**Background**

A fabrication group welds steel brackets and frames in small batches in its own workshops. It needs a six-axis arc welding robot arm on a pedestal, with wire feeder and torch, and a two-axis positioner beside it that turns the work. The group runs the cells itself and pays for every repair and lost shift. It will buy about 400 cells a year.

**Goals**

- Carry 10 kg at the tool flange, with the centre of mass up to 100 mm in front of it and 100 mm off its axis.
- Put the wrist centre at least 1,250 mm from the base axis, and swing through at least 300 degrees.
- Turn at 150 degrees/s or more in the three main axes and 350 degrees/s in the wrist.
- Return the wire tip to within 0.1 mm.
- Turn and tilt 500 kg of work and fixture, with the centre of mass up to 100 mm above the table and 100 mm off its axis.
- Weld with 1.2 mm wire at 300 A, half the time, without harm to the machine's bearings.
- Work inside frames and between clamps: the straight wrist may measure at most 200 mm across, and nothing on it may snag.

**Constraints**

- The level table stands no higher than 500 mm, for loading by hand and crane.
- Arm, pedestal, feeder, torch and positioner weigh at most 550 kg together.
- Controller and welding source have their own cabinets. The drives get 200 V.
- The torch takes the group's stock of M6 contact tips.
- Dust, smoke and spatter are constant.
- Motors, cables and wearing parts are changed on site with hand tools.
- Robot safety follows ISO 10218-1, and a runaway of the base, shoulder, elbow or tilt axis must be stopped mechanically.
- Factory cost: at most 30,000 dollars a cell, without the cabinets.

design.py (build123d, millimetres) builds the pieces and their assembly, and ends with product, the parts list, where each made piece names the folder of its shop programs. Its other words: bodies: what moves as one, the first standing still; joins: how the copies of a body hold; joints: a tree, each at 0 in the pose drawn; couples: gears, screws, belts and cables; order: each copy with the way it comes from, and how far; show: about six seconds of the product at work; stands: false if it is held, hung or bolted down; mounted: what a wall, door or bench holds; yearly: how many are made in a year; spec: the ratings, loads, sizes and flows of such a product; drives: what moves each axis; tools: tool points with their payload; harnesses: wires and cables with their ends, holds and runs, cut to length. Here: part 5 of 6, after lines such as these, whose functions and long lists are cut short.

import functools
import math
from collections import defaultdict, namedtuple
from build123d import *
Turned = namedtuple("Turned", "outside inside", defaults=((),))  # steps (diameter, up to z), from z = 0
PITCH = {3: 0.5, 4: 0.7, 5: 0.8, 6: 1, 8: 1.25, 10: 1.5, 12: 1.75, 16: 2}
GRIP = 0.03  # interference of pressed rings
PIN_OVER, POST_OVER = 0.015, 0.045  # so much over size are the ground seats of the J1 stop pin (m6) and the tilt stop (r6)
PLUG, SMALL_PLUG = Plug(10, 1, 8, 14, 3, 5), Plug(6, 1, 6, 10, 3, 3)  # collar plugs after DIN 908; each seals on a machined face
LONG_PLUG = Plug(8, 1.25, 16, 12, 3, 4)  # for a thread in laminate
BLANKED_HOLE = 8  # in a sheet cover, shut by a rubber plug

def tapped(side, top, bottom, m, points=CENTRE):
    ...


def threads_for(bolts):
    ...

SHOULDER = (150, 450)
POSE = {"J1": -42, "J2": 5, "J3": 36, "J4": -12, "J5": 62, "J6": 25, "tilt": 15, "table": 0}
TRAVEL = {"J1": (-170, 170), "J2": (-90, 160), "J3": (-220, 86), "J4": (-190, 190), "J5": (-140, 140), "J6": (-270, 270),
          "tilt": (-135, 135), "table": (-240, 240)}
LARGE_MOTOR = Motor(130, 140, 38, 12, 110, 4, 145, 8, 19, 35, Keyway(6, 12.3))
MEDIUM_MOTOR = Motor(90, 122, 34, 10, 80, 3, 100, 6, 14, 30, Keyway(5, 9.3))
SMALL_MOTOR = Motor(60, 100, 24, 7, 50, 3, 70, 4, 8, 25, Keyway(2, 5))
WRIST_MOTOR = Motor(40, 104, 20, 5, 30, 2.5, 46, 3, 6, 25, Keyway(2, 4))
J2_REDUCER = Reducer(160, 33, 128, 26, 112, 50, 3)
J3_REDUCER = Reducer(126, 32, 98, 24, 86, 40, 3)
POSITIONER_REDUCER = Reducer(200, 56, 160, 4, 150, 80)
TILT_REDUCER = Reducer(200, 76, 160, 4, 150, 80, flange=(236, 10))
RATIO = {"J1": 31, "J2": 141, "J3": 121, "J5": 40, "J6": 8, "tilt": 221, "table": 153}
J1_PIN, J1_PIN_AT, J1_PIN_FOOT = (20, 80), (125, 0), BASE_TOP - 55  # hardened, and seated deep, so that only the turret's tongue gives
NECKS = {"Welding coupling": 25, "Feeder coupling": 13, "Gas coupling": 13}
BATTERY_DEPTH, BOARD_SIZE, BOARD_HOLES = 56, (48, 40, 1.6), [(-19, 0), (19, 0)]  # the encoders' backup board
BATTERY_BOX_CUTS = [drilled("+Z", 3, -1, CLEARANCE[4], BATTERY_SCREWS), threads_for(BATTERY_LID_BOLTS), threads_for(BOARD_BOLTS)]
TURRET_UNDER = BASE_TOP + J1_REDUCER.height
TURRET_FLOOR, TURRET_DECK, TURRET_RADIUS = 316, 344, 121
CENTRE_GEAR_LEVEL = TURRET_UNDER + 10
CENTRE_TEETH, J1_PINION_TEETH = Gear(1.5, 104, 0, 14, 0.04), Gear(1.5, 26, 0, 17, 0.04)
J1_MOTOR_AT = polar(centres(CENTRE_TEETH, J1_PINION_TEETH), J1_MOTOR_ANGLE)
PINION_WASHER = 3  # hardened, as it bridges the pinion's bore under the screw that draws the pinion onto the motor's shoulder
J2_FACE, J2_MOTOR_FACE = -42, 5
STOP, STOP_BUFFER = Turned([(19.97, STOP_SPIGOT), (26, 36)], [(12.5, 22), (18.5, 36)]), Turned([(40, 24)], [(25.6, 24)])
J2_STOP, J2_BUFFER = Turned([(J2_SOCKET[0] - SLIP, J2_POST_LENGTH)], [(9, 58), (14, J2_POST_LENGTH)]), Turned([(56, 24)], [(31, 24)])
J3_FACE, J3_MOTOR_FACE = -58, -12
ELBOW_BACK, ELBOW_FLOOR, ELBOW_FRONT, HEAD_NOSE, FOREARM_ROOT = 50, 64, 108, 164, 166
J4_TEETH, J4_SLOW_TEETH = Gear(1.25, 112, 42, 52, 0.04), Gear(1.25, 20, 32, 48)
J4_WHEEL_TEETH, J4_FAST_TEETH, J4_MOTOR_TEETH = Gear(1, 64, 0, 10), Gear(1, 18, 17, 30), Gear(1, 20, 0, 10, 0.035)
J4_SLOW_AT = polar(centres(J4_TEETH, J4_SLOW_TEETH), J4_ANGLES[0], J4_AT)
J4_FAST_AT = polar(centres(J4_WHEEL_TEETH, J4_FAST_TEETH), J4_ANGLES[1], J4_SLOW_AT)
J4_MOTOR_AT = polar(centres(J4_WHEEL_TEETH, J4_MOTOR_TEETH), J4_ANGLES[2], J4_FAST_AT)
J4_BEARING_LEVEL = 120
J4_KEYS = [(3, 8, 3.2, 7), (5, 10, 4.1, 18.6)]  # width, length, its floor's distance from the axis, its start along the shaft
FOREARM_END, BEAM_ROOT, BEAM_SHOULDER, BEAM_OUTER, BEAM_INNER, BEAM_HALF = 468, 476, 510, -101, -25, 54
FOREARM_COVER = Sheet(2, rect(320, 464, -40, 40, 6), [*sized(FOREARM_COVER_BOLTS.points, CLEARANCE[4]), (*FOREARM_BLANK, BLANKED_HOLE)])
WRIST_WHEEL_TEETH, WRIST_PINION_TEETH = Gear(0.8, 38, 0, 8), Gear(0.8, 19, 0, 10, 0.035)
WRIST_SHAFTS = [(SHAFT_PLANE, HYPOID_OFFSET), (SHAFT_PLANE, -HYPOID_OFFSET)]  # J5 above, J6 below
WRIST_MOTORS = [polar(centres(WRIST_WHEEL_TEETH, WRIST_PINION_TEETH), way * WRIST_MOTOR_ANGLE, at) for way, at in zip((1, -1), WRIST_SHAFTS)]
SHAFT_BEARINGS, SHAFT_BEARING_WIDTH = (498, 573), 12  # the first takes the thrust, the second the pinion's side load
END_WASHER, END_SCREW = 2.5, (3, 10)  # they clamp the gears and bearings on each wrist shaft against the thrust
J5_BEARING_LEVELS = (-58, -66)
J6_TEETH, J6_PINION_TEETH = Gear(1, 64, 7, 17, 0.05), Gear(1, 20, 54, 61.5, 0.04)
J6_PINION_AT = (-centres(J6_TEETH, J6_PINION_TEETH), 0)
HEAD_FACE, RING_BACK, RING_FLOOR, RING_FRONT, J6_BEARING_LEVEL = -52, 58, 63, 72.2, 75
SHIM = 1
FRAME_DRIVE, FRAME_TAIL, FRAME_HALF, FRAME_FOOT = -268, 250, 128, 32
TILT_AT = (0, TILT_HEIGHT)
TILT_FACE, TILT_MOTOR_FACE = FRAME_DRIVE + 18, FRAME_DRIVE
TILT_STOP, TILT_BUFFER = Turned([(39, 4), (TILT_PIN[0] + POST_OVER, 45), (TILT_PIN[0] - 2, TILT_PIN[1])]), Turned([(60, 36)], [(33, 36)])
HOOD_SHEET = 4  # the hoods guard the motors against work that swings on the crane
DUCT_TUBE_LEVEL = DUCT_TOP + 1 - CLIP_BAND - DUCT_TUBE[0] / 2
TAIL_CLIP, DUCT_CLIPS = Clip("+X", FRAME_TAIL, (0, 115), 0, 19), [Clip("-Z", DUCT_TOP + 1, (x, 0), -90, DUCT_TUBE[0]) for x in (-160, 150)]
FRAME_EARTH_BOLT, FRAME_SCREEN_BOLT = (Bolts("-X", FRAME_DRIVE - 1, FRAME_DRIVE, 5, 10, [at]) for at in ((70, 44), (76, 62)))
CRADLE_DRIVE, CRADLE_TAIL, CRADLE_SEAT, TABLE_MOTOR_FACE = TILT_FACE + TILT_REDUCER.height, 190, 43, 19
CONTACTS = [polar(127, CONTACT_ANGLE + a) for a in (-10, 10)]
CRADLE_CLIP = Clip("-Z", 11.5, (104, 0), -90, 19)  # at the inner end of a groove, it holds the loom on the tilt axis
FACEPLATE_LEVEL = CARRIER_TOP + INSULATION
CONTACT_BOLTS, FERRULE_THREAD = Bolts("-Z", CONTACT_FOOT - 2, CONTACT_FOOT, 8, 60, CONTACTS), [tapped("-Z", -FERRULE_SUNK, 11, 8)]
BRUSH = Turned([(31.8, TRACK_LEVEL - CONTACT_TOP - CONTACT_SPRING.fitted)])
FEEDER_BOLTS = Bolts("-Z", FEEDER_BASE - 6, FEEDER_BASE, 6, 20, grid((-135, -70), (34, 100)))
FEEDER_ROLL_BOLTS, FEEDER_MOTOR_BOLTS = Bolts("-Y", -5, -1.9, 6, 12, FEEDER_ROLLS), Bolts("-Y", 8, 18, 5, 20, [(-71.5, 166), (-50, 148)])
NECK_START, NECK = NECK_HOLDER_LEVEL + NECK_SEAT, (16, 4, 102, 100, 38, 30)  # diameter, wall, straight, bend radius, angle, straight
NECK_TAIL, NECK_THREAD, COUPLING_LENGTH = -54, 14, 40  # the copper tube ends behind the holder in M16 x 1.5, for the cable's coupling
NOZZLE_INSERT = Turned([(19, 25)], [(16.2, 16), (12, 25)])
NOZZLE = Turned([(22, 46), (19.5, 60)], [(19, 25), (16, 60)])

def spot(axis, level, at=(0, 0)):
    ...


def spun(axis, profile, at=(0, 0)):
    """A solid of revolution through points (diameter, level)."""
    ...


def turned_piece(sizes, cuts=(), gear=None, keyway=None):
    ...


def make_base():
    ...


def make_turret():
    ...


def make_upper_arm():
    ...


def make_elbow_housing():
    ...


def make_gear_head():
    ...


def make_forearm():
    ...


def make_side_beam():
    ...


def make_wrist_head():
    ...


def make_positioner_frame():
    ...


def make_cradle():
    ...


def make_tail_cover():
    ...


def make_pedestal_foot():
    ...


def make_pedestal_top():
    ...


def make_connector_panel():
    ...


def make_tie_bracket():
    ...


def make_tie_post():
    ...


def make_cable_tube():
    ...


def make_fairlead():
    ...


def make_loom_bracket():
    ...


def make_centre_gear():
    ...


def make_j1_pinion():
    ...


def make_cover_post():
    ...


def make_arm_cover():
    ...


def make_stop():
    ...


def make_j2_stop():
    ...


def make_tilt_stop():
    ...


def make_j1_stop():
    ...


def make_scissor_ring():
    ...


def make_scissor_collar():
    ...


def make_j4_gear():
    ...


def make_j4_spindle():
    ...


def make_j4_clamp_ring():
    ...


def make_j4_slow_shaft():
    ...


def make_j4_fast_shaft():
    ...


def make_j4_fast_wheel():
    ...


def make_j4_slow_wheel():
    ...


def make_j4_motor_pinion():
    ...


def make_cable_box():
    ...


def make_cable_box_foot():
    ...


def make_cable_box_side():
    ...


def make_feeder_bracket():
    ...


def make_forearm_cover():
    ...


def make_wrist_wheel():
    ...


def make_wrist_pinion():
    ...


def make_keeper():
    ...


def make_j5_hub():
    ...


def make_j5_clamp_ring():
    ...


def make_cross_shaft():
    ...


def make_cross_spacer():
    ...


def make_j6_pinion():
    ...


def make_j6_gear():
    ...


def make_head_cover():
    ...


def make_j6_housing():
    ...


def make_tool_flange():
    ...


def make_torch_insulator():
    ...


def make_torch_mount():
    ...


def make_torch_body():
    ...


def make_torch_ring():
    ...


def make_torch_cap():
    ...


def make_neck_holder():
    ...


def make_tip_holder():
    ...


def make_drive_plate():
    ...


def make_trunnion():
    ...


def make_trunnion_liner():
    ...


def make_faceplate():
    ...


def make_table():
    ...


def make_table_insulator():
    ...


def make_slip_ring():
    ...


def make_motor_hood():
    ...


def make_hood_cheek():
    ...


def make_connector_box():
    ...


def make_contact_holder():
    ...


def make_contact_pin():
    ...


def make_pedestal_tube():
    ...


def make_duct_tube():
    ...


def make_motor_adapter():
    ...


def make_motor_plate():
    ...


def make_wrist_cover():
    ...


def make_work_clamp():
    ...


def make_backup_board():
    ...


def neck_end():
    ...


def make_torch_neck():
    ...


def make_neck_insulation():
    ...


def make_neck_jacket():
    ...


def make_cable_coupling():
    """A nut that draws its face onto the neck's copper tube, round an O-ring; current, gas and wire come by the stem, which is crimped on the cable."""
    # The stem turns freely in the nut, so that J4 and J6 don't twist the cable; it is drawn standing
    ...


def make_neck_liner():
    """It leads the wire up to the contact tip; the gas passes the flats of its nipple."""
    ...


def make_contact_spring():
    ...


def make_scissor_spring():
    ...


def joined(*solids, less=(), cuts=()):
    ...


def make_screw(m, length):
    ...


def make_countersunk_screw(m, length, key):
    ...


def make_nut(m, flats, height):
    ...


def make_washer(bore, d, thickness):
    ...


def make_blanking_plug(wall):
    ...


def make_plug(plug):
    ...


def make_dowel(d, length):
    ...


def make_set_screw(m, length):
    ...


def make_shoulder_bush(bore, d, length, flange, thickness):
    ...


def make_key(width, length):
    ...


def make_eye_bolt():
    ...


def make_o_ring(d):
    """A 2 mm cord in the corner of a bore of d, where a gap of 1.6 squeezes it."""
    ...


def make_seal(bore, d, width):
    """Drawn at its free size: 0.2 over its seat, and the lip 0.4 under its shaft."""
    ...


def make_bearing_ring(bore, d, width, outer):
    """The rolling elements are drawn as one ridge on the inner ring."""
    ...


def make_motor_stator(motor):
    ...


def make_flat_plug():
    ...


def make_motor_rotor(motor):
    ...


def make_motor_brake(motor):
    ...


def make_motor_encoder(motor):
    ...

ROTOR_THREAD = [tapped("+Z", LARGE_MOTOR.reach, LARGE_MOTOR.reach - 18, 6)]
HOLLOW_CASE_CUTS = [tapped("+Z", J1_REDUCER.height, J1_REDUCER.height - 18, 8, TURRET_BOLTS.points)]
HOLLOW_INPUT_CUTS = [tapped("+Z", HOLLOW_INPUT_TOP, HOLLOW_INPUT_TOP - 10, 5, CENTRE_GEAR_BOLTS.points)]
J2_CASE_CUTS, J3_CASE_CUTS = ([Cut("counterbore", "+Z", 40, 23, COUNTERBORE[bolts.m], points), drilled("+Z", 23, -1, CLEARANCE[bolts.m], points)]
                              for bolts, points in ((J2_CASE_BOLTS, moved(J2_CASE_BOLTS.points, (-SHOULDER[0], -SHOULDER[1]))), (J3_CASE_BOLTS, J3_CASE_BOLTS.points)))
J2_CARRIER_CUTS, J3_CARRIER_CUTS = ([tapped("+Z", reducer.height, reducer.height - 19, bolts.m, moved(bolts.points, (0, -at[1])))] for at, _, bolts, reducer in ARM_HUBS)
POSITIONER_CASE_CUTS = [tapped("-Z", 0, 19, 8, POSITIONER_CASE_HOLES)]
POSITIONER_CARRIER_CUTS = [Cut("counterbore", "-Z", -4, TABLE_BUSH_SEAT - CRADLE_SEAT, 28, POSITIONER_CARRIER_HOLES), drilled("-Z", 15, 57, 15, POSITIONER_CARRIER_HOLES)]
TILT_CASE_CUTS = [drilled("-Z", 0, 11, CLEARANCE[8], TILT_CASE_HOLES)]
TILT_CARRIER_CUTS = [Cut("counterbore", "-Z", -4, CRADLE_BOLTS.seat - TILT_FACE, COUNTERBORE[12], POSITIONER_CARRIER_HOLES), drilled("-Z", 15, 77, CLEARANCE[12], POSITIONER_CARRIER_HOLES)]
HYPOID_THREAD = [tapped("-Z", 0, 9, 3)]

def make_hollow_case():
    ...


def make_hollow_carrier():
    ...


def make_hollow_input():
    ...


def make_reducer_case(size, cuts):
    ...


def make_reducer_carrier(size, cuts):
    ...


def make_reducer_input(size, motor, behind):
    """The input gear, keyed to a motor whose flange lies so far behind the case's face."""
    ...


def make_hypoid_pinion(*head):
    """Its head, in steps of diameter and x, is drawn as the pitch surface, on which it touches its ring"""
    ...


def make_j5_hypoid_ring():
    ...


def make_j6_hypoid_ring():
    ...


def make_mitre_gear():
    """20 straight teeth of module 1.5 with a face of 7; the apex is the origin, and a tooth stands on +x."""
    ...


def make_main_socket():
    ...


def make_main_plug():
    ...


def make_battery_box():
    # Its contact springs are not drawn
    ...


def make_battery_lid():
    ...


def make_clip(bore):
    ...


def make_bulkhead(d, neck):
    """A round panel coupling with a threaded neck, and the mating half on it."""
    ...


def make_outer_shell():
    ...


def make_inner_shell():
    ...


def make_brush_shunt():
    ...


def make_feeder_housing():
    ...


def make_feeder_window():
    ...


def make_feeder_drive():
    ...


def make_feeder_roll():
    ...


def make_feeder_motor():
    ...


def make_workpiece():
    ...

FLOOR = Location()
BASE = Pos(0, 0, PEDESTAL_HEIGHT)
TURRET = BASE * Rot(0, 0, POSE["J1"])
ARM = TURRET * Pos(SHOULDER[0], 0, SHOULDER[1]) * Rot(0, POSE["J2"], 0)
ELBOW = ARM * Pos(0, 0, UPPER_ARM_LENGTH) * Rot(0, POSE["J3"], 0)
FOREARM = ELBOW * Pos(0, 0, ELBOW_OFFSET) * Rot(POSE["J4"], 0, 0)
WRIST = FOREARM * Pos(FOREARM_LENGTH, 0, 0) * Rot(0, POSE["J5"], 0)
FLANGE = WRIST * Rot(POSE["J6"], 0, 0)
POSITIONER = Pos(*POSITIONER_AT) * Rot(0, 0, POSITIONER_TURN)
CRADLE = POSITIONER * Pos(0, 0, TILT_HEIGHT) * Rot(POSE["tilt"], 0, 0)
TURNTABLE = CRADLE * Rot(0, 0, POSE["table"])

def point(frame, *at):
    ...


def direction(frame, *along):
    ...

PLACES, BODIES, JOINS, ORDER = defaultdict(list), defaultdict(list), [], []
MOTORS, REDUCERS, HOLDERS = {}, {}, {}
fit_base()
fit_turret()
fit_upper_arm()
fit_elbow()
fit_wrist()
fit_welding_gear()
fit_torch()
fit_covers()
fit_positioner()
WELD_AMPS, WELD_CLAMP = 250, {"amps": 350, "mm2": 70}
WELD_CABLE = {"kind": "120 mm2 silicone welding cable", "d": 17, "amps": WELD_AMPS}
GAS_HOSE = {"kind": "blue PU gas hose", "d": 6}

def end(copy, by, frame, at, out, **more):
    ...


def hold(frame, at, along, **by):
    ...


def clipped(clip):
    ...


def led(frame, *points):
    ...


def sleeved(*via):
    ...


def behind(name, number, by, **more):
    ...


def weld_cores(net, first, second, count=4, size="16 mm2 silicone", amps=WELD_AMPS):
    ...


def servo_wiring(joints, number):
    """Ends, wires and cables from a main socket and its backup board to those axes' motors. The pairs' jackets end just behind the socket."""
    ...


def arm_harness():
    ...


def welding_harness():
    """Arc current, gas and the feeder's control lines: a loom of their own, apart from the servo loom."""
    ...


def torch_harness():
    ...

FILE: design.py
def positioner_harness():
    ends, wires, cables = servo_wiring(("tilt", "table"), 2)
    ends["return"] = behind("Welding coupling", 2, "screw", **WELD_CLAMP)
    brushes = ("brush 1", "brush 2")
    for name, at, out in zip(brushes, CONTACTS, ((-0.85, -0.53, 0), (-0.5, -0.87, 0))):
        ends[name] = end(HOLDERS[at][0], "ring M8", CRADLE, (*at, CONTACT_BOLTS.joint), out, row=direction(CRADLE, 0, 0, -1), amps=175, mm2=50)
        wires += weld_cores("ARC-", "return", name, 6, "6 mm2 PTFE", WELD_AMPS / 2)  # thin cores, which bear the tilt's twist
    for name, holder, bolt in (("earth", "frame earth", FRAME_EARTH_BOLT), ("screens", "frame screen", FRAME_SCREEN_BOLT)):
        ends[name] = end(HOLDERS[holder][0], "ring M5", POSITIONER, (FRAME_DRIVE, *bolt.points[0]), (0, -1, 0), row=direction(POSITIONER, -1, 0, 0))
    ends["jackets"] = hold(POSITIONER, (-305, 0, 44), (1, 0, 0), by="strip")
    for name in (*brushes, "table power", "table encoder"):  # the cradle's branch is fitted before its hood
        ends[name]["after"] = HOLDERS[CRADLE_CLIP][0]
    holds = {"tilt fork": hold(POSITIONER, (-318, -70, 178), (-0.7, -0.6, 0.4)), "tail": clipped(TAIL_CLIP), "cradle": clipped(CRADLE_CLIP),
             **{name: hold(POSITIONER, (clip.at[0], 0, DUCT_TUBE_LEVEL), (1, 0, 0), by="Duct tube-1", after=HOLDERS["duct tube"][0])
                for name, clip in zip(("duct", "duct end"), DUCT_CLIPS)}}
    runs = [
        ["main", 40, "jackets"], ["earth", 85, "jackets"], ["screens", 95, "jackets"], ["backup", 70, *led(POSITIONER, (-318, -6, 70)), "jackets"],
        sleeved("jackets", 195, *led(POSITIONER, (-279, 0, 80), (-285, -10, 148)), "tilt fork"), ["tilt fork", 85, "tilt power"], ["tilt fork", 122, "tilt encoder"],
        sleeved("jackets", 152, *led(POSITIONER, (-262, -4, 30), (-225, -4, 24)), "duct"), sleeved("return", 204, *led(POSITIONER, (-290, 20, 78), (-250, 6, 40)), "duct"),
        sleeved("duct", 311, "duct end", 173, *led(POSITIONER, (212, 0, 26), (250, 0, 54)), "tail"),
        ["tail", 331, *led(POSITIONER, (270, 0, 200), (268, 0, 258), (235, 0, 287), (175, 0, 286)), "cradle"],  # loose wires, which twist about the axis in the trunnion's liner
        ["cradle", 85, *led(CRADLE, (78, 5, -10)), "brush 1"], ["cradle", 105, *led(CRADLE, (76, 10, -8)), "brush 2"],
        sleeved("cradle", 215, *led(CRADLE, (76, -2, -24), (92, -24, -56), (104, -60, -74), (94, -88, -90)), "table power"),
        sleeved("cradle", 235, *led(CRADLE, (78, 6, -26), (102, -10, -62), (108, -44, -98), (96, -76, -118)), "table encoder"),
    ]
    return {"name": "Positioner", "after": HOLDERS["frame earth"][0], "ends": ends, "holds": holds, "runs": runs, "wires": wires, "cables": cables}


def battery_leads(number):
    frame = PLACES["Battery box"][number - 1]
    ends = {"cells": end(f"Battery box-{number}", "lead", frame, (0, -24, -BATTERY_DEPTH), (0, 0, -1), row=direction(frame, 1, 0, 0), pitch=2.5), "board": {"board": f"Backup board-{number}", "ref": "J1"}}
    return {"name": f"Battery leads {number}", "after": f"Backup board-{number}", "ends": ends, "runs": [["cells", 45, "board"]],
            "wires": [["+6V", "cells.1", "board.1", "AWG26 red", 0.01], ["0V", "cells.2", "board.2", "AWG26 black", 0.01]]}


def supply_cable(name, plug, number, length, cable, frame, *route):
    """A cable from a plug down to the floor, where it goes on in a sleeve to its cabinet."""
    reach = {"Main plug": 116, "Welding coupling": 57.6, "Feeder coupling": 44.8, "Gas coupling": 38.4}[plug]
    *hanging, floor, last = route
    lying = Vector(last) - Vector(floor)
    ends = {"plug": end(f"{plug}-{number}", "fitting" if "Gas" in plug else "mould", PLACES[plug][number - 1], (0, 0, reach), (0, 0, 1)),
            "cabinet": {"by": "open", "at": point(frame, *last), "out": direction(frame, *-lying)}}
    return {"name": name, "ends": ends, "holds": {"floor": hold(frame, floor, lying)}, "cables": [{**cable, "from": "plug", "to": "cabinet"}],
            "runs": [["plug", length, *led(frame, *hanging), "floor"], sleeved("floor", math.ceil(lying.length), "cabinet")]}


HARNESSES = [
    arm_harness(), welding_harness(), torch_harness(), positioner_harness(), battery_leads(1), battery_leads(2),
    supply_cable("Robot cable", "Main plug", 1, 795, {"kind": "robot connection cable", "d": 20, "amps": 9}, FLOOR, (-325, -30, 425), (-350, -140, 270), (-335, -400, 50), (-315, -540, 13), (-303, -620, 11)),
    supply_cable("Welding lead", "Welding coupling", 1, 850, WELD_CABLE, FLOOR, (-262, -75, 505), (-272, -160, 380), (-235, -290, 130), (-228, -440, 25), (-275, -570, 10), (-325, -640, 9)),
    supply_cable("Feeder lead", "Feeder coupling", 1, 635, {"kind": "feeder control cable", "d": 11, "amps": 3}, FLOOR, (-275, -35, 505), (-335, -70, 330), (-385, -140, 110), (-412, -205, 20), (-426, -250, 7)),
    supply_cable("Gas hose", "Gas coupling", 1, 640, GAS_HOSE, FLOOR, (-262, -70, 480), (-305, -140, 320), (-345, -260, 110), (-368, -340, 20), (-381, -390, 4)),
    supply_cable("Positioner cable", "Main plug", 2, 335, {"kind": "positioner connection cable", "d": 12, "amps": 9}, POSITIONER,
                 (-508, -45, 34), (-470, -140, 26), (-400, -165, 20), (-345, -112, 7), (-335, 60, 7)),
    supply_cable("Return lead", "Welding coupling", 2, 325, WELD_CABLE, POSITIONER, (-470, -10, 96), (-462, -100, 55), (-420, -135, 28), (-372, -95, 11), (-360, 60, 10)),
]

# ================================================================ pieces
YELLOW, GREY, SLATE, BLACK, BRIGHT, ANODISED = "#f2d21f paint", "#45453f paint", "#3d4347 paint", "blackened steel", "steel", "#1c1c1f anodised aluminium"
CAST_ALLOY, WROUGHT_ALLOY, IRON = "aluminium A356", "aluminium 6061-T6", "cast iron"
GEAR_STEEL, SHAFT_STEEL, PLATE, SHEET = "case-hardening steel 16MnCr5", "alloy steel 42CrMo4", "mild steel S235", "steel DC01"
BRACKET_STEEL, LAMINATE = "structural steel S355", "phenolic laminate"
PIECES, SHAPES = {}, {}


def made(name, shape, material, finish):
    PIECES[name], SHAPES[name] = {"folder": name.lower().replace(" ", "_"), "material": material, "finish": finish}, shape


def bought(name, sold_as, shape, *sizes, cuts=(), **facts):
    threads = [{"male": False, "d": cut.size, "pitch": PITCH[cut.size], "from": list(spot(cut.side, cut.top, at)), "to": list(spot(cut.side, cut.bottom, at))}
               for cut in cuts if cut.kind == "tap" for at in cut.points]
    PIECES[name], SHAPES[name] = {"bought": sold_as, **({"threads": threads} if threads else {}), **facts}, functools.partial(shape, *sizes)


def thread(male, m, start, end, pitch=0, frame=Location()):
    return {"male": male, "d": m, "pitch": pitch or PITCH[m], "from": point(frame, 0, 0, start), "to": point(frame, 0, 0, end)}


def stud(m, length):
    return [thread(True, m, 0, -length)]


def copies(name):
    shape = SHAPES[name]()
    return [place * shape for place in PLACES[name]]


made("Pedestal foot", make_pedestal_foot, PLATE, SLATE)
made("Pedestal tube", make_pedestal_tube, PLATE, SLATE)
made("Pedestal top", make_pedestal_top, PLATE, SLATE)
made("Base", make_base, IRON, GREY)
made("Connector panel", make_connector_panel, PLATE, GREY)
made("Tie bracket", make_tie_bracket, BRACKET_STEEL, "zinc steel")
made("Backup board", make_backup_board, "FR4", "green")
made("Tie post", make_tie_post, SHAFT_STEEL, BLACK)
made("Work clamp", make_work_clamp, "steel C45", BLACK)
made("Cable tube", make_cable_tube, SHAFT_STEEL, "black ptfe")
made("Fairlead", make_fairlead, LAMINATE, "black plastic")
made("Loom bracket", make_loom_bracket, BRACKET_STEEL, "zinc steel")
made("Centre gear", make_centre_gear, GEAR_STEEL, BRIGHT)
made("Turret", make_turret, CAST_ALLOY, YELLOW)
made("Motor adapter", make_motor_adapter, WROUGHT_ALLOY, YELLOW)
made("J1 pinion", make_j1_pinion, GEAR_STEEL, BRIGHT)
made("Upper arm", make_upper_arm, CAST_ALLOY, YELLOW)
made("Cover post", make_cover_post, WROUGHT_ALLOY, "aluminium")
made("Arm cover", make_arm_cover, BRACKET_STEEL, YELLOW)
made("Stop", make_stop, SHAFT_STEEL, BLACK)
made("J2 stop", make_j2_stop, SHAFT_STEEL, BLACK)
made("Tilt stop", make_tilt_stop, SHAFT_STEEL, BLACK)
made("J1 stop", make_j1_stop, BRACKET_STEEL, BLACK)
made("Elbow housing", make_elbow_housing, CAST_ALLOY, YELLOW)
made("Gear head", make_gear_head, CAST_ALLOY, YELLOW)
made("J4 gear", make_j4_gear, GEAR_STEEL, BRIGHT)
made("Scissor ring", make_scissor_ring, GEAR_STEEL, BRIGHT)
made("Scissor collar", make_scissor_collar, SHAFT_STEEL, BRIGHT)
made("Scissor spring", make_scissor_spring, "spring steel", BRIGHT)
made("J4 spindle", make_j4_spindle, SHAFT_STEEL, BRIGHT)
made("J4 clamp ring", make_j4_clamp_ring, SHAFT_STEEL, BRIGHT)
made("J4 slow shaft", make_j4_slow_shaft, GEAR_STEEL, BRIGHT)
made("J4 fast shaft", make_j4_fast_shaft, GEAR_STEEL, BRIGHT)
made("J4 fast wheel", make_j4_fast_wheel, GEAR_STEEL, BRIGHT)
made("J4 slow wheel", make_j4_slow_wheel, GEAR_STEEL, BRIGHT)
made("J4 motor pinion", make_j4_motor_pinion, GEAR_STEEL, BRIGHT)
made("Cable box", make_cable_box, BRACKET_STEEL, YELLOW)
made("Cable box foot", make_cable_box_foot, BRACKET_STEEL, YELLOW)
made("Cable box side", make_cable_box_side, BRACKET_STEEL, YELLOW)
made("Feeder bracket", make_feeder_bracket, BRACKET_STEEL, "black paint")
made("Forearm", make_forearm, CAST_ALLOY, YELLOW)
made("Forearm cover", make_forearm_cover, "aluminium 5052-H32", YELLOW)
made("Motor plate", make_motor_plate, WROUGHT_ALLOY, YELLOW)
made("Side beam", make_side_beam, CAST_ALLOY, YELLOW)
made("Wrist cover", make_wrist_cover, WROUGHT_ALLOY, YELLOW)
made("Wrist wheel", make_wrist_wheel, GEAR_STEEL, BRIGHT)
made("Wrist pinion", make_wrist_pinion, GEAR_STEEL, BRIGHT)
made("Keeper", make_keeper, BRACKET_STEEL, BRIGHT)
made("J5 hub", make_j5_hub, SHAFT_STEEL, BRIGHT)
made("J5 clamp ring", make_j5_clamp_ring, SHAFT_STEEL, BRIGHT)
made("Cross shaft", make_cross_shaft, SHAFT_STEEL, BRIGHT)
made("Cross spacer", make_cross_spacer, SHAFT_STEEL, BRIGHT)
made("Wrist head", make_wrist_head, CAST_ALLOY, YELLOW)
made("J6 pinion", make_j6_pinion, GEAR_STEEL, BRIGHT)
made("J6 gear", make_j6_gear, GEAR_STEEL, BRIGHT)
made("Head cover", make_head_cover, SHEET, YELLOW)
made("J6 housing", make_j6_housing, SHAFT_STEEL, BLACK)
made("Tool flange", make_tool_flange, SHAFT_STEEL, BLACK)
made("Torch insulator", make_torch_insulator, LAMINATE, "black plastic")
made("Torch mount", make_torch_mount, WROUGHT_ALLOY, ANODISED)
made("Torch body", make_torch_body, LAMINATE, "black plastic")
made("Torch ring", make_torch_ring, WROUGHT_ALLOY, "aluminium")
made("Torch cap", make_torch_cap, LAMINATE, "black plastic")
made("Neck holder", make_neck_holder, "brass C360", "nickel")
made("Tip holder", make_tip_holder, "brass C360", "brass")
made("Positioner frame", make_positioner_frame, IRON, YELLOW)
made("Cradle", make_cradle, IRON, YELLOW)
made("Tail cover", make_tail_cover, IRON, YELLOW)
made("Duct tube", make_duct_tube, LAMINATE, "black plastic")
made("Drive plate", make_drive_plate, "steel C45", YELLOW)
made("Trunnion", make_trunnion, SHAFT_STEEL, BLACK)
made("Trunnion liner", make_trunnion_liner, LAMINATE, "black plastic")
made("Faceplate", make_faceplate, PLATE, BLACK)
made("Table", make_table, PLATE, "#56545a steel")
made("Table insulator", make_table_insulator, LAMINATE, "black plastic")
made("Slip ring", make_slip_ring, "copper", "copper")
made("Motor hood", make_motor_hood, PLATE, YELLOW)
made("Hood cheek", make_hood_cheek, PLATE, YELLOW)
made("Connector box", make_connector_box, SHEET, YELLOW)
made("Contact holder", make_contact_holder, LAMINATE, "black plastic")
made("Contact pin", make_contact_pin, "copper", "copper")
made("Contact spring", make_contact_spring, "spring steel", "steel")

PIECES["Tip holder"]["threads"] = [{"male": True, "d": 12, "pitch": PITCH[12], "from": [0, 0, 0], "to": [0, 0, 19]}]

STEEL = {"material": "steel", "finish": "ground steel"}
RUBBER = {"material": "rubber NBR", "finish": "black rubber"}
for name, size, sold_as, grams in (("Large motor", LARGE_MOTOR, "AC servo motor 130 mm, 200 V, 1.8 kW, 8 N m, 4500 rpm at most", 9000), ("Medium motor", MEDIUM_MOTOR, "AC servo motor 90 mm, 200 V, 0.75 kW, 3 N m, 5000 rpm at most", 4200),
                                   ("Small motor", SMALL_MOTOR, "AC servo motor 60 mm, 200 V, 0.4 kW, 0.8 N m, 6000 rpm at most", 1500), ("Wrist motor", WRIST_MOTOR, "AC servo motor 40 mm, 200 V, 0.25 kW, 0.48 N m, 6000 rpm at most", 800)):
    sold_as += ", with brake, absolute encoder and oil-sealed shaft"
    bought(name + " stator", sold_as, make_motor_stator, size, material="steel", finish="black paint", grams=0.6 * grams)
    bought(name + " rotor", sold_as, make_motor_rotor, size, cuts=ROTOR_THREAD * (size == LARGE_MOTOR), grams=0.24 * grams, **STEEL)
    bought(name + " brake", sold_as, make_motor_brake, size, grams=0.12 * grams, **STEEL)
    bought(name + " encoder", sold_as, make_motor_encoder, size, material="PBT-GF30", finish="#c8202c plastic" if size.square > 60 else "black plastic", grams=0.04 * grams)

HOLLOW_REDUCER = "hollow cycloidal reducer 228 mm, 31:1, 490 N m, with main bearings and seal"
bought("J1 reducer case", HOLLOW_REDUCER, make_hollow_case, cuts=HOLLOW_CASE_CUTS, material="steel", finish=BLACK, grams=6800)
bought("J1 reducer carrier", HOLLOW_REDUCER, make_hollow_carrier, grams=7000, **STEEL)
bought("J1 reducer input sleeve", HOLLOW_REDUCER, make_hollow_input, cuts=HOLLOW_INPUT_CUTS, grams=1200, **STEEL)
for name, size, rating, case_cuts, carrier_cuts, motor, behind, grams in (
        ("J2 reducer", J2_REDUCER, "141:1, 560 N m", J2_CASE_CUTS, J2_CARRIER_CUTS, LARGE_MOTOR, J2_MOTOR_FACE - J2_FACE, 6600),
        ("J3 reducer", J3_REDUCER, "121:1, 245 N m", J3_CASE_CUTS, J3_CARRIER_CUTS, MEDIUM_MOTOR, J3_MOTOR_FACE - J3_FACE, 3900),
        ("Positioner reducer", POSITIONER_REDUCER, "153:1, 950 N m", POSITIONER_CASE_CUTS, POSITIONER_CARRIER_CUTS, LARGE_MOTOR, CRADLE_SEAT - TABLE_MOTOR_FACE, 12500),
        ("Tilt reducer", TILT_REDUCER, "221:1, 1450 N m", TILT_CASE_CUTS, TILT_CARRIER_CUTS, LARGE_MOTOR, TILT_FACE - TILT_MOTOR_FACE, 18500)):
    sold_as = f"cycloidal reducer {size.flange[0] if size.flange else size.outer} mm, {rating}, with main bearings and seal"
    bought(name + " case", sold_as, make_reducer_case, size, case_cuts, cuts=case_cuts, material="steel", finish=BLACK, grams=0.42 * grams)
    bought(name + " carrier", sold_as, make_reducer_carrier, size, carrier_cuts, cuts=carrier_cuts, material="steel", finish=BLACK, grams=0.58 * grams - 300)
    bought(name + " input gear", sold_as, make_reducer_input, size, motor, behind, grams=300, **STEEL)

J5_HYPOID, J6_HYPOID = "hypoid reducer gear set 84 mm, 2:80 teeth, lapped", "hypoid reducer gear set 58 mm, 6:48 teeth, lapped"
bought("J5 hypoid ring", J5_HYPOID, make_j5_hypoid_ring, grams=165, **STEEL)
bought("J5 hypoid pinion", J5_HYPOID, make_hypoid_pinion, (11.96, 612.5), cuts=HYPOID_THREAD, grams=146, **STEEL)
bought("J6 hypoid ring", J6_HYPOID, make_j6_hypoid_ring, grams=105, **STEEL)
bought("J6 hypoid pinion", J6_HYPOID, make_hypoid_pinion, (8, 618), (9.96, 629), cuts=HYPOID_THREAD, grams=147, **STEEL)  # its neck passes 2 over the J5 ring
bought("Mitre gear", "mitre bevel gear, module 1.5, 20 teeth, case-hardened and ground", make_mitre_gear, grams=28, **STEEL)

for name, sold_as, size in (("Centre gear bearing", "deep groove ball bearing 60 x 78 x 10, C3", (60, 78, 10)), ("Pinion bearing", "thin section bearing 30 x 42 x 7, radial, C3, 2.9 kN", (30, 42, 7)),
                            ("J4 bearing", "crossed roller bearing 80 x 120 x 16, split outer ring, 42.1 kN", (80, 120, 16)), ("J5 bearing", "crossed roller bearing 50 x 66 x 8, 7.2 kN", (50, 66, 8)),
                            ("J6 bearing", "crossed roller bearing 60 x 76 x 8, 8.7 kN", (60, 76, 8)), ("Bearing 6800", "deep groove ball bearing 10 x 19 x 5, C3", (10, 19, 5)),
                            ("Bearing 6900", "deep groove ball bearing 10 x 22 x 6", (10, 22, 6)), ("Locating bearing", "double row angular contact ball bearing 10 x 26 x 12", (10, 26, 12)),
                            ("Bearing 7000", "angular contact ball bearing 10 x 26 x 8, 30 degrees", (10, 26, 8)), ("Bearing 7900", "angular contact ball bearing 10 x 22 x 6, 25 degrees", (10, 22, 6)),
                            ("Tail bearing", "sealed ball bearing 70 x 110 x 20", (70, 110, 20))):
    bought(name + " outer ring", sold_as, make_bearing_ring, *size, True, material="bearing steel", finish="ground steel")
    bought(name + " inner ring", sold_as, make_bearing_ring, *size, False, material="bearing steel", finish="ground steel")
bought("Needle bearing", "drawn needle roller bush 10 x 14 x 10", make_washer, 10.02, 14, 10, grams=4, **STEEL)
bought("Pinion needle bearing", "drawn needle roller bush 15 x 21 x 12", make_washer, 15.02, 21, 12, grams=12, **STEEL)
for size in ((50, 72, 8), (90, 110, 12), (55, 63, 4), (50, 58, 4), (65, 73, 5)):
    bought("Seal {}x{}".format(*size), "rotary shaft seal {} x {} x {}, type A, nbr".format(*size), make_seal, *size, **RUBBER)
for bore in (46, 66, 72, 76, 94, 106, 124, 156, 182):
    bought(f"O-ring {bore}", f"static sealing ring {bore} x 2, nbr", make_o_ring, bore + 4, **RUBBER)

for name in [name for name in PLACES if name.startswith(("Screw", "Hub screw", "Anchor"))]:
    m, length = map(int, name.split(" M")[1].split("x"))
    if name.startswith("Anchor"):
        bought(name, f"floor anchor M16 for a {length} mm foot", make_screw, m, length, material="steel", finish=BLACK)  # drawn only down to the floor
    else:
        bought(name, f"ISO4762 M{m}x{length}", make_screw, m, length, finish=YELLOW if name.startswith("Hub") else BLACK)
bought("Countersunk screw M3x8", "ISO10642 M3x8", make_countersunk_screw, 3, 8, 2)
bought("Countersunk screw M5x12", "ISO10642 M5x12", make_countersunk_screw, 5, 12, 3)
bought("Countersunk screw M8x25", "ISO10642 M8x25", make_countersunk_screw, 8, 25, 5)
bought("Set screw M6x6", "ISO4026 M6x6", make_set_screw, 6, 6)
bought("Nut M4", "ISO4032 M4", make_nut, 4, 7, 3.2)
bought("Weld nut M6", "hexagon weld nut M6", make_nut, 6, 11, 5, material="steel", finish=YELLOW, threads=[thread(False, 6, 0, 5)])
for bore in sorted(int(name.split()[-1]) for name in PLACES if name.startswith("Cable clip")):
    bought(f"Cable clip {bore}", f"padded cable clip {bore} x 15, M6", make_clip, bore, material="steel", finish="zinc steel", grams=0.8 * bore)
for name, m, sold_as, grams in (("Welding coupling", 18, "welding current panel coupling with rubber-sheathed plug, 350 A", 150), ("Feeder coupling", 14, "round panel connector with plug, 8 pins, 60 V 5 A", 45),
                                ("Gas coupling", 12, "gas quick coupling for 6 mm hose", 35)):
    bought(name, sold_as, make_bulkhead, m, NECKS[name], material="brass", finish="black plastic", grams=grams, threads=[thread(True, m, 0, -NECKS[name], 1)])
    bought(f"Lock nut M{m}", f"panel lock nut M{m} x 1", make_nut, m, m + 4, 4, material="brass", finish="brass", threads=[{"male": False, "d": m, "pitch": 1, "from": [0, 0, 0], "to": [0, 0, 4]}])
for name, shape in (("outer", make_outer_shell), ("inner", make_inner_shell)):
    bought(f"Coupling {name} shell", f"{name} insulating shell of the welding current panel coupling", shape, material="PA6-GF30 V0", finish="black plastic")
bought("Washer M16", "ISO7089 M16", make_washer, 17, 30, 3)
bought("Washer M12", "ISO7089 M12", make_washer, 13, 24, 2.5)
for m, size in ((4, (4.1, 5.4, 12, 8.8, 2)), (12, (12.2, 14.8, 36.8, 27.6, 3))):
    bought(f"Insulating bush M{m}", f"insulating shoulder bush for M{m}, glass laminate", make_shoulder_bush, *size, material="FR4", finish="black plastic")
bought("Washer 6x25", "large washer 6.4 x 25 x 2", make_washer, 6.4, 25, 2, **STEEL)

bought("End washer 6x25", f"shaft end washer 6.4 x 25 x {PINION_WASHER}, hardened to 45 HRC", make_washer, 6.4, 25, PINION_WASHER, **STEEL)
bought("Washer 3x12", f"shaft end washer 3.2 x 12 x {END_WASHER}, 300 HV", make_washer, 3.2, 12, END_WASHER, **STEEL)
bought("Shim 10x13", "shim ring 10 x 13 x 1", make_washer, 10.1, 13, 1, **STEEL)
bought("Shim 10x16", "shim ring 10 x 16 x 0.5", make_washer, 10.1, 16, 0.5, **STEEL)
bought("Shim 50x56", "shim ring 50 x 56 x 1", make_washer, 50.1, 56, SHIM, **STEEL)
bought("Thrust washer", "bronze thrust washer 10 x 18 x 1", make_washer, 10.1, 18, 0.96, material="bronze", finish="bronze")
bought("Dowel", "ISO2338 5x24", make_dowel, 5, 24)
for size in [name.split()[1] for name in PLACES if name.startswith("Dowel ")]:
    bought("Dowel " + size, "ISO2338 " + size, make_dowel, *map(int, size.split("x")))
bought("Spring pin", "heavy slotted spring pin 3 x 16", make_washer, 1.8, 3 + GRIP, 16, material="spring steel", finish=BLACK)
bought("J1 stop pin", "hardened dowel pin ISO 8734 {} m6 x {}, 58 HRC".format(*J1_PIN), make_dowel, J1_PIN[0] + PIN_OVER, J1_PIN[1], material="bearing steel", finish="ground steel")
for name, size in (("Stop buffer", STOP_BUFFER), ("J2 buffer", J2_BUFFER), ("Tilt buffer", TILT_BUFFER)):
    (d, length), bore = size.outside[0], math.ceil(size.inside[0][0])
    bought(name, f"polyurethane buffer sleeve {d} x {bore} x {length}, 90 Shore A", turned_piece, size, material="polyurethane rubber", finish="black rubber")
for name, wall in (("Blanking plug", FOREARM_COVER.thickness), ("Hood blanking plug", HOOD_SHEET)):
    bought(name, f"rubber blanking plug for a hole of {BLANKED_HOLE} in {wall} sheet", make_blanking_plug, wall, material="EPDM rubber", finish="black rubber")
bought("Wrist motor plug", "sealed flat motor plug with locking clip and gland, IP67, 14 contacts, 250 V 5 A", make_flat_plug, material="PBT-GF30 V0", finish="black plastic", grams=14)
BRUSH_SET = "copper-graphite brush 32 x 30, 200 A, with braided shunt and square M8 ferrule"
bought("Brush", BRUSH_SET, turned_piece, BRUSH, material="copper", finish="#5a4038 plastic", grams=125)
# The braid has slack for 8 of wear, and is drawn straight
bought("Brush shunt", BRUSH_SET, make_brush_shunt, cuts=FERRULE_THREAD, material="copper", finish="copper")
for width, length, *_ in J4_KEYS:
    bought(f"Key {width}", f"parallel key DIN6885 A {width} x {width} x {length}, steel C45", make_key, width, length, **STEEL)
for name, plug in (("Grease plug", PLUG), ("Small grease plug", SMALL_PLUG), ("Long grease plug", LONG_PLUG)):
    bought(name, f"collar screw plug M{plug.m} x {plug.pitch} with hexagon socket and captive sealing ring", make_plug, plug, material="steel", finish=BLACK,
           threads=[thread(True, plug.m, 0, -plug.length, plug.pitch)])
bought("Eye bolt", "lifting eye M8 with a 37 mm ring", make_eye_bolt, material="steel", finish="zinc steel", threads=stud(8, 13))
bought("Main socket", "heavy-duty bulkhead socket, 72 crimp contacts, 250 V 10 A", make_main_socket, material="aluminium", finish="#7d8083 paint", grams=260)
bought("Main plug", "heavy-duty hood plug with locking clip and gland, 250 V 10 A", make_main_plug, material="aluminium", finish="#7d8083 paint", grams=380)
bought("Battery box", "panel battery case 4 x AA, 6 V", make_battery_box, cuts=BATTERY_BOX_CUTS, material="ABS", finish="black plastic", grams=70)
bought("Battery lid", "lid of the panel battery case", make_battery_lid, material="ABS", finish="black plastic", grams=20)
bought("Cell", "CELL AA", turned_piece, Turned([(14.3, 49.1), (5.1, 50.3)]))
bought("Contact tip", "welding contact tip M6 for 1.2 mm wire", joined, spun("Z", [(1.3, -7), (6, -7), (6, 0), (8, 0), (8, 16), (5, 23), (1.3, 23)]), material="copper", finish="copper", threads=stud(6, 7))
GAS_NOZZLE = "insulated gas nozzle, 16 mm bore, to screw on M12"
bought("Nozzle", GAS_NOZZLE, turned_piece, NOZZLE, material="copper", finish="nickel")
bought("Nozzle insert", GAS_NOZZLE, turned_piece, NOZZLE_INSERT, cuts=[tapped("-Z", 16, 25, 12)], material=LAMINATE, finish="white plastic")
SWAN_NECK = "insulated swan neck for a robot torch, 38 degrees, 350 A, gas cooled"
bought("Torch neck", SWAN_NECK, make_torch_neck, material="copper", finish="copper",
       threads=[thread(True, NECK[0], NECK_TAIL, NECK_TAIL + NECK_THREAD + 1, 1.5), thread(False, 10, NECK_TAIL, NECK_TAIL + 11), thread(False, 12, 0, -10, frame=neck_end())])
bought("Neck insulation", SWAN_NECK, make_neck_insulation, material="PTFE", finish="white plastic")
bought("Neck jacket", SWAN_NECK, make_neck_jacket, material="stainless steel", finish="chrome")
bought("Neck liner", "spiral steel neck liner for 1.2 mm wire, with M10 nipple", make_neck_liner, grams=22, **STEEL, threads=[thread(True, 10, NECK_TAIL, NECK_TAIL + 8)])
bought("Cable coupling", "swivel coupling of a coaxial torch cable, 350 A, M16 x 1.5 nut, with gas seal", make_cable_coupling, material="brass", finish="brass",
       threads=[thread(False, NECK[0], COUPLING_LENGTH, COUPLING_LENGTH - NECK_THREAD, 1.5)])
FEEDER = "four-roll robot wire feeder 42 V 120 W with gas valve"
bought("Feeder housing", FEEDER, make_feeder_housing, cuts=[threads_for(FEEDER_BOLTS)], material="PA6-GF30", finish="#b81c22 plastic", grams=1500)
bought("Feeder window", FEEDER, make_feeder_window, material="PC", finish="dark grey plastic", grams=14)
bought("Feeder drive", FEEDER, make_feeder_drive, cuts=[threads_for(FEEDER_ROLL_BOLTS)], material="aluminium", finish="aluminium", grams=1100)
bought("Feeder motor", FEEDER, make_feeder_motor, cuts=[threads_for(FEEDER_MOTOR_BOLTS)], material="steel", finish="black paint", grams=2000)
bought("Feeder roll", "V-groove feed roll for 1.2 mm wire", make_feeder_roll, grams=110, **STEEL)
bought("Workpiece", "customer's steel bracket, tacked for welding", make_workpiece, material="steel", finish="#6b6664 steel", prop=True)


# ================================================================ motion
def hinge(name, carrier, mover, frame, axis, at=(0, 0), level=0):
    joint = {"name": name, "type": "hinge", "on": carrier, "moves": mover, "at": point(frame, *spot(axis, level, at)), "axis": direction(frame, *spot(axis, 1))}
    return {**joint, "range": [end - POSE[name] for end in TRAVEL[name]]} if name in TRAVEL else joint


def spinning(name, carrier, frame, axis, at, level):
    return hinge(name, carrier, name, frame, axis, at, level)


def spur(follows, drive, pinion, wheel, *between):
    return {"follows": follows, "drive": drive, "ratio": -wheel.teeth / pinion.teeth, "between": list(between)}


def cycloidal(joint, ratio, follows=None):
    case, carrier, input_gear = REDUCERS[joint]
    output = case if joint in ("J1", "J3") else carrier
    return {"follows": follows or joint + " rotor", "drive": joint, "ratio": ratio, "between": [input_gear, output], "unit": True}


# The ranges are the controller's. J1, J2, J3 and the tilt meet a hard stop 1 to 4 degrees beyond them.
JOINTS = [
    hinge("J1", "base", "turret", BASE, "Z", level=TURRET_UNDER),
    hinge("J2", "turret", "upper arm", ARM, "Y", level=J2_FACE),
    hinge("J3", "upper arm", "elbow", ELBOW, "Y", level=J3_FACE),
    hinge("J4", "elbow", "forearm", FOREARM, "X", level=J4_BEARING_LEVEL),
    hinge("J5", "forearm", "wrist", WRIST, "Y", level=J5_BEARING_LEVELS[0]),
    hinge("J6", "wrist", "flange", FLANGE, "X", level=J6_BEARING_LEVEL),
    hinge("tilt", "base", "cradle", CRADLE, "X", level=CRADLE_DRIVE),
    hinge("table", "cradle", "table", TURNTABLE, "Z", level=FACEPLATE_LEVEL),
    spinning("centre gear", "turret", TURRET, "Z", (0, 0), CENTRE_GEAR_LEVEL),
    spinning("J1 rotor", "turret", TURRET, "Z", J1_MOTOR_AT, TURRET_DECK),
    spinning("J2 rotor", "turret", TURRET, "Y", SHOULDER, J2_MOTOR_FACE),
    spinning("J3 rotor", "elbow", ELBOW, "Y", (0, 0), J3_MOTOR_FACE),
    spinning("J4 slow shaft", "elbow", ELBOW, "X", J4_SLOW_AT, ELBOW_FLOOR),
    spinning("J4 fast shaft", "elbow", ELBOW, "X", J4_FAST_AT, ELBOW_FLOOR),
    spinning("J4 rotor", "elbow", ELBOW, "X", J4_MOTOR_AT, ELBOW_BACK),
    spinning("J5 shaft", "forearm", FOREARM, "X", WRIST_SHAFTS[0], SHAFT_BEARINGS[0]),
    spinning("J5 rotor", "forearm", FOREARM, "X", WRIST_MOTORS[0], FOREARM_END),
    spinning("J6 pinion", "wrist", WRIST, "X", J6_PINION_AT, RING_BACK),
    spinning("cross shaft", "wrist", WRIST, "Y", (0, 0), J5_BEARING_LEVELS[1]),
    spinning("J6 shaft", "forearm", FOREARM, "X", WRIST_SHAFTS[1], SHAFT_BEARINGS[0]),
    spinning("J6 rotor", "forearm", FOREARM, "X", WRIST_MOTORS[1], FOREARM_END),
    spinning("tilt rotor", "base", POSITIONER, "X", TILT_AT, TILT_MOTOR_FACE),
    spinning("table rotor", "cradle", CRADLE, "Z", (0, 0), TABLE_MOTOR_FACE),
]
COUPLES = [
    cycloidal("J1", RATIO["J1"], "centre gear"),
    spur("J1 rotor", "centre gear", J1_PINION_TEETH, CENTRE_TEETH, "J1 pinion-1", "Centre gear-1"),
    *(cycloidal(joint, RATIO[joint] * hand) for joint, hand in (("J2", 1), ("J3", -1), ("tilt", 1), ("table", 1))),
    spur("J4 slow shaft", "J4", J4_SLOW_TEETH, J4_TEETH, "J4 slow shaft-1", "J4 gear-1"),
    spur("J4 fast shaft", "J4 slow shaft", J4_FAST_TEETH, J4_WHEEL_TEETH, "J4 fast shaft-1", "J4 slow wheel-1"),
    spur("J4 rotor", "J4 fast shaft", J4_MOTOR_TEETH, J4_WHEEL_TEETH, "J4 motor pinion-1", "J4 fast wheel-1"),
    {"follows": "J5 shaft", "drive": "J5", "ratio": RATIO["J5"], "between": ["J5 hypoid pinion-1", "J5 hypoid ring-1"], "unit": True},
    spur("J5 rotor", "J5 shaft", WRIST_PINION_TEETH, WRIST_WHEEL_TEETH, "Wrist pinion-1", "Wrist wheel-1"),
    spur("J6 pinion", "J6", J6_PINION_TEETH, J6_TEETH, "J6 pinion-1", "J6 gear-1"),
    {"follows": "cross shaft", "drive": "J6 pinion", "ratio": 1, "between": ["Mitre gear-1", "Mitre gear-2"]},
    # Turning J5 turns this shaft too, which the controller cancels; the couple holds J5 still
    {"follows": "J6 shaft", "drive": "cross shaft", "ratio": RATIO["J6"], "between": ["J6 hypoid pinion-1", "J6 hypoid ring-1"], "unit": True},
    spur("J6 rotor", "J6 shaft", WRIST_PINION_TEETH, WRIST_WHEEL_TEETH, "Wrist pinion-2", "Wrist wheel-2"),
]
# rated and peak N m at the joint, degrees a second: the motor through its gearing, or the limit of reducer or bearings where that is lower
RATINGS = {"J1": (490, 1100, 210), "J2": (560, 1100, 190), "J3": (245, 500, 210), "J4": (45, 80, 400), "J5": (26, 70, 400), "J6": (13, 30, 600), "tilt": (1410, 1960, 120), "table": (950, 1960, 150)}
DRIVES = [{"joint": joint, "by": list(MOTORS[joint][1:3]), "rated": rated, "peak": peak, "speed": speed, "brake": True, **({"with": "J5"} if joint == "J6" else {})}
          for joint, (rated, peak, speed) in RATINGS.items()]
PROGRAM = [
    ((-8.1, -2.8, 3.7, 8.2, -3.5, 6.7, 1, 0), 0.5, False),  # to the head of the rib's fillet
    ((-9.7, 3.1, 1.5, 7, -6.6, 6, 3, 3), 0.6, True),  # down the fillet, while the positioner follows
    ((-10.9, 9, -1.3, 6.1, -9.4, 5.3, 5, 6), 0.6, True),
    ((-11.5, 14.8, -4.5, 5.6, -11.9, 4.6, 7, 9), 0.6, True),
    ((-17.6, 16.7, -14.4, 3, -3.9, 1.5, 7, 9), 0.3, False),  # lift off
    ((-38, -25, -22, 42, -22, -60, 0, 9), 0.6, False),
    ((-50, -30, -36, 12, 8, -115, -15, -235), 1.7, False),  # the table turns the work to the operator
    ((-30, -14, -16, 0, 0, 0, 0, 0), 1.6, False),
    ((-4.7, 2.1, -7.1, -2.9, 4.9, -1.5, 0, 0), 0.5, False),  # approach
    ((0, 0, 0, 0, 0, 0, 0, 0), 0.3, False),
]
SHOW = [{"move": dict(zip(POSE, angles)), "seconds": seconds, "steady": welding} for angles, seconds, welding in PROGRAM]

if __name__ == "__main__":
    assembly = Compound(children=[
        *copies("Pedestal foot"),  # Pedestal foot
        *copies("Pedestal tube"),  # Pedestal tube
        *copies("Pedestal top"),  # Pedestal top
        *copies("Anchor M16x25"),  # Anchor M16x25
        *copies("Base"),  # Base
        *copies("Washer M16"),  # Washer M16
        *copies("Screw M16x40"),  # Screw M16x40
        *copies("J1 stop pin"),  # J1 stop pin
        *copies("O-ring 72"),  # O-ring 72
        *copies("Cable tube"),  # Cable tube
        *copies("Fairlead"),  # Fairlead
        *copies("J1 reducer case"),  # J1 reducer case
        *copies("J1 reducer carrier"),  # J1 reducer carrier
        *copies("J1 reducer input sleeve"),  # J1 reducer input sleeve
        *copies("Screw M10x60"),  # Screw M10x60
        *copies("Centre gear"),  # Centre gear
        *copies("Screw M5x16"),  # Screw M5x16
        *copies("Centre gear bearing outer ring"),  # Centre gear bearing outer ring
        *copies("Centre gear bearing inner ring"),  # Centre gear bearing inner ring
        *copies("O-ring 182"),  # O-ring 182
        *copies("Turret"),  # Turret
        *copies("Screw M8x45"),  # Screw M8x45
        *copies("J1 stop"),  # J1 stop
        *copies("Screw M10x35"),  # Screw M10x35
        *copies("Seal 50x72"),  # Seal 50x72
        *copies("Large motor stator"),  # Large motor stator
        *copies("Large motor rotor"),  # Large motor rotor
        *copies("Large motor brake"),  # Large motor brake
        *copies("Large motor encoder"),  # Large motor encoder
        *copies("O-ring 106"),  # O-ring 106
        *copies("Motor adapter"),  # Motor adapter
        *copies("Pinion bearing outer ring"),  # Pinion bearing outer ring
        *copies("Pinion bearing inner ring"),  # Pinion bearing inner ring
        *copies("J1 pinion"),  # J1 pinion
        *copies("End washer 6x25"),  # End washer 6x25
        *copies("Screw M6x45"),  # Screw M6x45
        *copies("Grease plug"),  # Grease plug
        *copies("Small grease plug"),  # Small grease plug
        *copies("O-ring 66"),  # O-ring 66
        *copies("O-ring 124"),  # O-ring 124
        *copies("J2 reducer case"),  # J2 reducer case
        *copies("J2 reducer carrier"),  # J2 reducer carrier
        *copies("J2 reducer input gear"),  # J2 reducer input gear
        *copies("Screw M6x35"),  # Screw M6x35
        *copies("Screw M8x25"),  # Screw M8x25
        *copies("J2 stop"),  # J2 stop
        *copies("Screw M8x70"),  # Screw M8x70
        *copies("J2 buffer"),  # J2 buffer
        *copies("Loom bracket"),  # Loom bracket
        *copies("Stop"),  # Stop
        *copies("Screw M12x40"),  # Screw M12x40
        *copies("Tie bracket"),  # Tie bracket
        *copies("Screw M5x10"),  # Screw M5x10
        *copies("Upper arm"),  # Upper arm
        *copies("Stop buffer"),  # Stop buffer
        *copies("Screw M6x12"),  # Screw M6x12
        *copies("Hub screw M10x40"),  # Hub screw M10x40
        *copies("Elbow housing"),  # Elbow housing
        *copies("Seal 90x110"),  # Seal 90x110
        *copies("Bearing 6800 outer ring"),  # Bearing 6800 outer ring
        *copies("Bearing 6800 inner ring"),  # Bearing 6800 inner ring
        *copies("Shim 10x13"),  # Shim 10x13
        *copies("J4 fast shaft"),  # J4 fast shaft
        *copies("Key 3"),  # Key 3
        *copies("J4 fast wheel"),  # J4 fast wheel
        *copies("J4 slow shaft"),  # J4 slow shaft
        *copies("Key 5"),  # Key 5
        *copies("J4 slow wheel"),  # J4 slow wheel
        *copies("Bearing 6900 outer ring"),  # Bearing 6900 outer ring
        *copies("Bearing 6900 inner ring"),  # Bearing 6900 inner ring
        *copies("J4 gear"),  # J4 gear
        *copies("Scissor spring"),  # Scissor spring
        *copies("Scissor ring"),  # Scissor ring
        *copies("Scissor collar"),  # Scissor collar
        *copies("Small motor stator"),  # Small motor stator
        *copies("Small motor rotor"),  # Small motor rotor
        *copies("Small motor brake"),  # Small motor brake
        *copies("Small motor encoder"),  # Small motor encoder
        *copies("J4 motor pinion"),  # J4 motor pinion
        *copies("O-ring 46"),  # O-ring 46
        *copies("Screw M4x16"),  # Screw M4x16
        *copies("Gear head"),  # Gear head
        *copies("J4 bearing outer ring"),  # J4 bearing outer ring
        *copies("J4 bearing inner ring"),  # J4 bearing inner ring
        *copies("J4 clamp ring"),  # J4 clamp ring
        *copies("Screw M4x12"),  # Screw M4x12
        *copies("Dowel"),  # Dowel
        *copies("Screw M5x30"),  # Screw M5x30
        *copies("O-ring 94"),  # O-ring 94
        *copies("J3 reducer case"),  # J3 reducer case
        *copies("J3 reducer carrier"),  # J3 reducer carrier
        *copies("J3 reducer input gear"),  # J3 reducer input gear
        *copies("Screw M5x35"),  # Screw M5x35
        *copies("O-ring 76"),  # O-ring 76
        *copies("Medium motor stator"),  # Medium motor stator
        *copies("Medium motor rotor"),  # Medium motor rotor
        *copies("Medium motor brake"),  # Medium motor brake
        *copies("Medium motor encoder"),  # Medium motor encoder
        *copies("Screw M6x20"),  # Screw M6x20
        *copies("Hub screw M8x35"),  # Hub screw M8x35
        *copies("J4 spindle"),  # J4 spindle
        *copies("Forearm"),  # Forearm
        *copies("Screw M5x75"),  # Screw M5x75
        *copies("Tie post"),  # Tie post
        *copies("Side beam"),  # Side beam
        *copies("J5 bearing outer ring"),  # J5 bearing outer ring
        *copies("J5 bearing inner ring"),  # J5 bearing inner ring
        *copies("J5 clamp ring"),  # J5 clamp ring
        *copies("Countersunk screw M3x8"),  # Countersunk screw M3x8
        *copies("Seal 55x63"),  # Seal 55x63
        *copies("J5 hub"),  # J5 hub
        *copies("Dowel 5x28"),  # Dowel 5x28
        *copies("Cross shaft"),  # Cross shaft
        *copies("Mitre gear"),  # Mitre gear
        *copies("Spring pin"),  # Spring pin
        *copies("Shim 10x16"),  # Shim 10x16
        *copies("Bearing 7000 outer ring"),  # Bearing 7000 outer ring
        *copies("Bearing 7000 inner ring"),  # Bearing 7000 inner ring
        *copies("Bearing 7900 outer ring"),  # Bearing 7900 outer ring
        *copies("Bearing 7900 inner ring"),  # Bearing 7900 inner ring
        *copies("Cross spacer"),  # Cross spacer
        *copies("Wrist head"),  # Wrist head
        *copies("Needle bearing"),  # Needle bearing
        *copies("Seal 50x58"),  # Seal 50x58
        *copies("Thrust washer"),  # Thrust washer
        *copies("J6 pinion"),  # J6 pinion
        *copies("Dowel 3x16"),  # Dowel 3x16
        *copies("J6 gear"),  # J6 gear
        *copies("Head cover"),  # Head cover
        *copies("J6 bearing outer ring"),  # J6 bearing outer ring
        *copies("J6 bearing inner ring"),  # J6 bearing inner ring
        *copies("J6 housing"),  # J6 housing
        *copies("Screw M3x20"),  # Screw M3x20
        *copies("Seal 65x73"),  # Seal 65x73
        *copies("Tool flange"),  # Tool flange
        *copies("Screw M3x16"),  # Screw M3x16
        *copies("Shim 50x56"),  # Shim 50x56
        *copies("J5 hypoid ring"),  # J5 hypoid ring
        *copies("Screw M4x30"),  # Screw M4x30
        *copies("J6 hypoid ring"),  # J6 hypoid ring
        *copies("Washer 3x12"),  # Washer 3x12
        *copies("Screw M3x10"),  # Screw M3x10
        *copies("Screw M3x8"),  # Screw M3x8
        *copies("Pinion needle bearing"),  # Pinion needle bearing
        *copies("J5 hypoid pinion"),  # J5 hypoid pinion
        *copies("Locating bearing outer ring"),  # Locating bearing outer ring
        *copies("Locating bearing inner ring"),  # Locating bearing inner ring
        *copies("J6 hypoid pinion"),  # J6 hypoid pinion
        *copies("Keeper"),  # Keeper
        *copies("Wrist wheel"),  # Wrist wheel
        *copies("Motor plate"),  # Motor plate
        *copies("Wrist motor stator"),  # Wrist motor stator
        *copies("Wrist motor rotor"),  # Wrist motor rotor
        *copies("Wrist motor brake"),  # Wrist motor brake
        *copies("Wrist motor encoder"),  # Wrist motor encoder
        *copies("Wrist pinion"),  # Wrist pinion
        *copies("Screw M3x12"),  # Screw M3x12
        *copies("Screw M5x55"),  # Screw M5x55
        *copies("Screw M6x40"),  # Screw M6x40
        *copies("Wrist cover"),  # Wrist cover
        *copies("Screw M4x10"),  # Screw M4x10
        *copies("Screw M4x8"),  # Screw M4x8
        *copies("Feeder bracket"),  # Feeder bracket
        *copies("Screw M5x14"),  # Screw M5x14
        *copies("Feeder housing"),  # Feeder housing
        *copies("Feeder motor"),  # Feeder motor
        *copies("Feeder window"),  # Feeder window
        *copies("Feeder drive"),  # Feeder drive
        *copies("Screw M5x20"),  # Screw M5x20
        *copies("Feeder roll"),  # Feeder roll
        *copies("Torch insulator"),  # Torch insulator
        *copies("Dowel 4x10"),  # Dowel 4x10
        *copies("Torch mount"),  # Torch mount
        *copies("Insulating bush M4"),  # Insulating bush M4
        *copies("Torch body"),  # Torch body
        *copies("Torch ring"),  # Torch ring
        *copies("Dowel 3x10"),  # Dowel 3x10
        *copies("Neck holder"),  # Neck holder
        *copies("Torch cap"),  # Torch cap
        *copies("Torch neck"),  # Torch neck
        *copies("Neck insulation"),  # Neck insulation
        *copies("Neck jacket"),  # Neck jacket
        *copies("Set screw M6x6"),  # Set screw M6x6
        *copies("Tip holder"),  # Tip holder
        *copies("Contact tip"),  # Contact tip
        *copies("Nozzle"),  # Nozzle
        *copies("Nozzle insert"),  # Nozzle insert
        *copies("Neck liner"),  # Neck liner
        *copies("Cable coupling"),  # Cable coupling
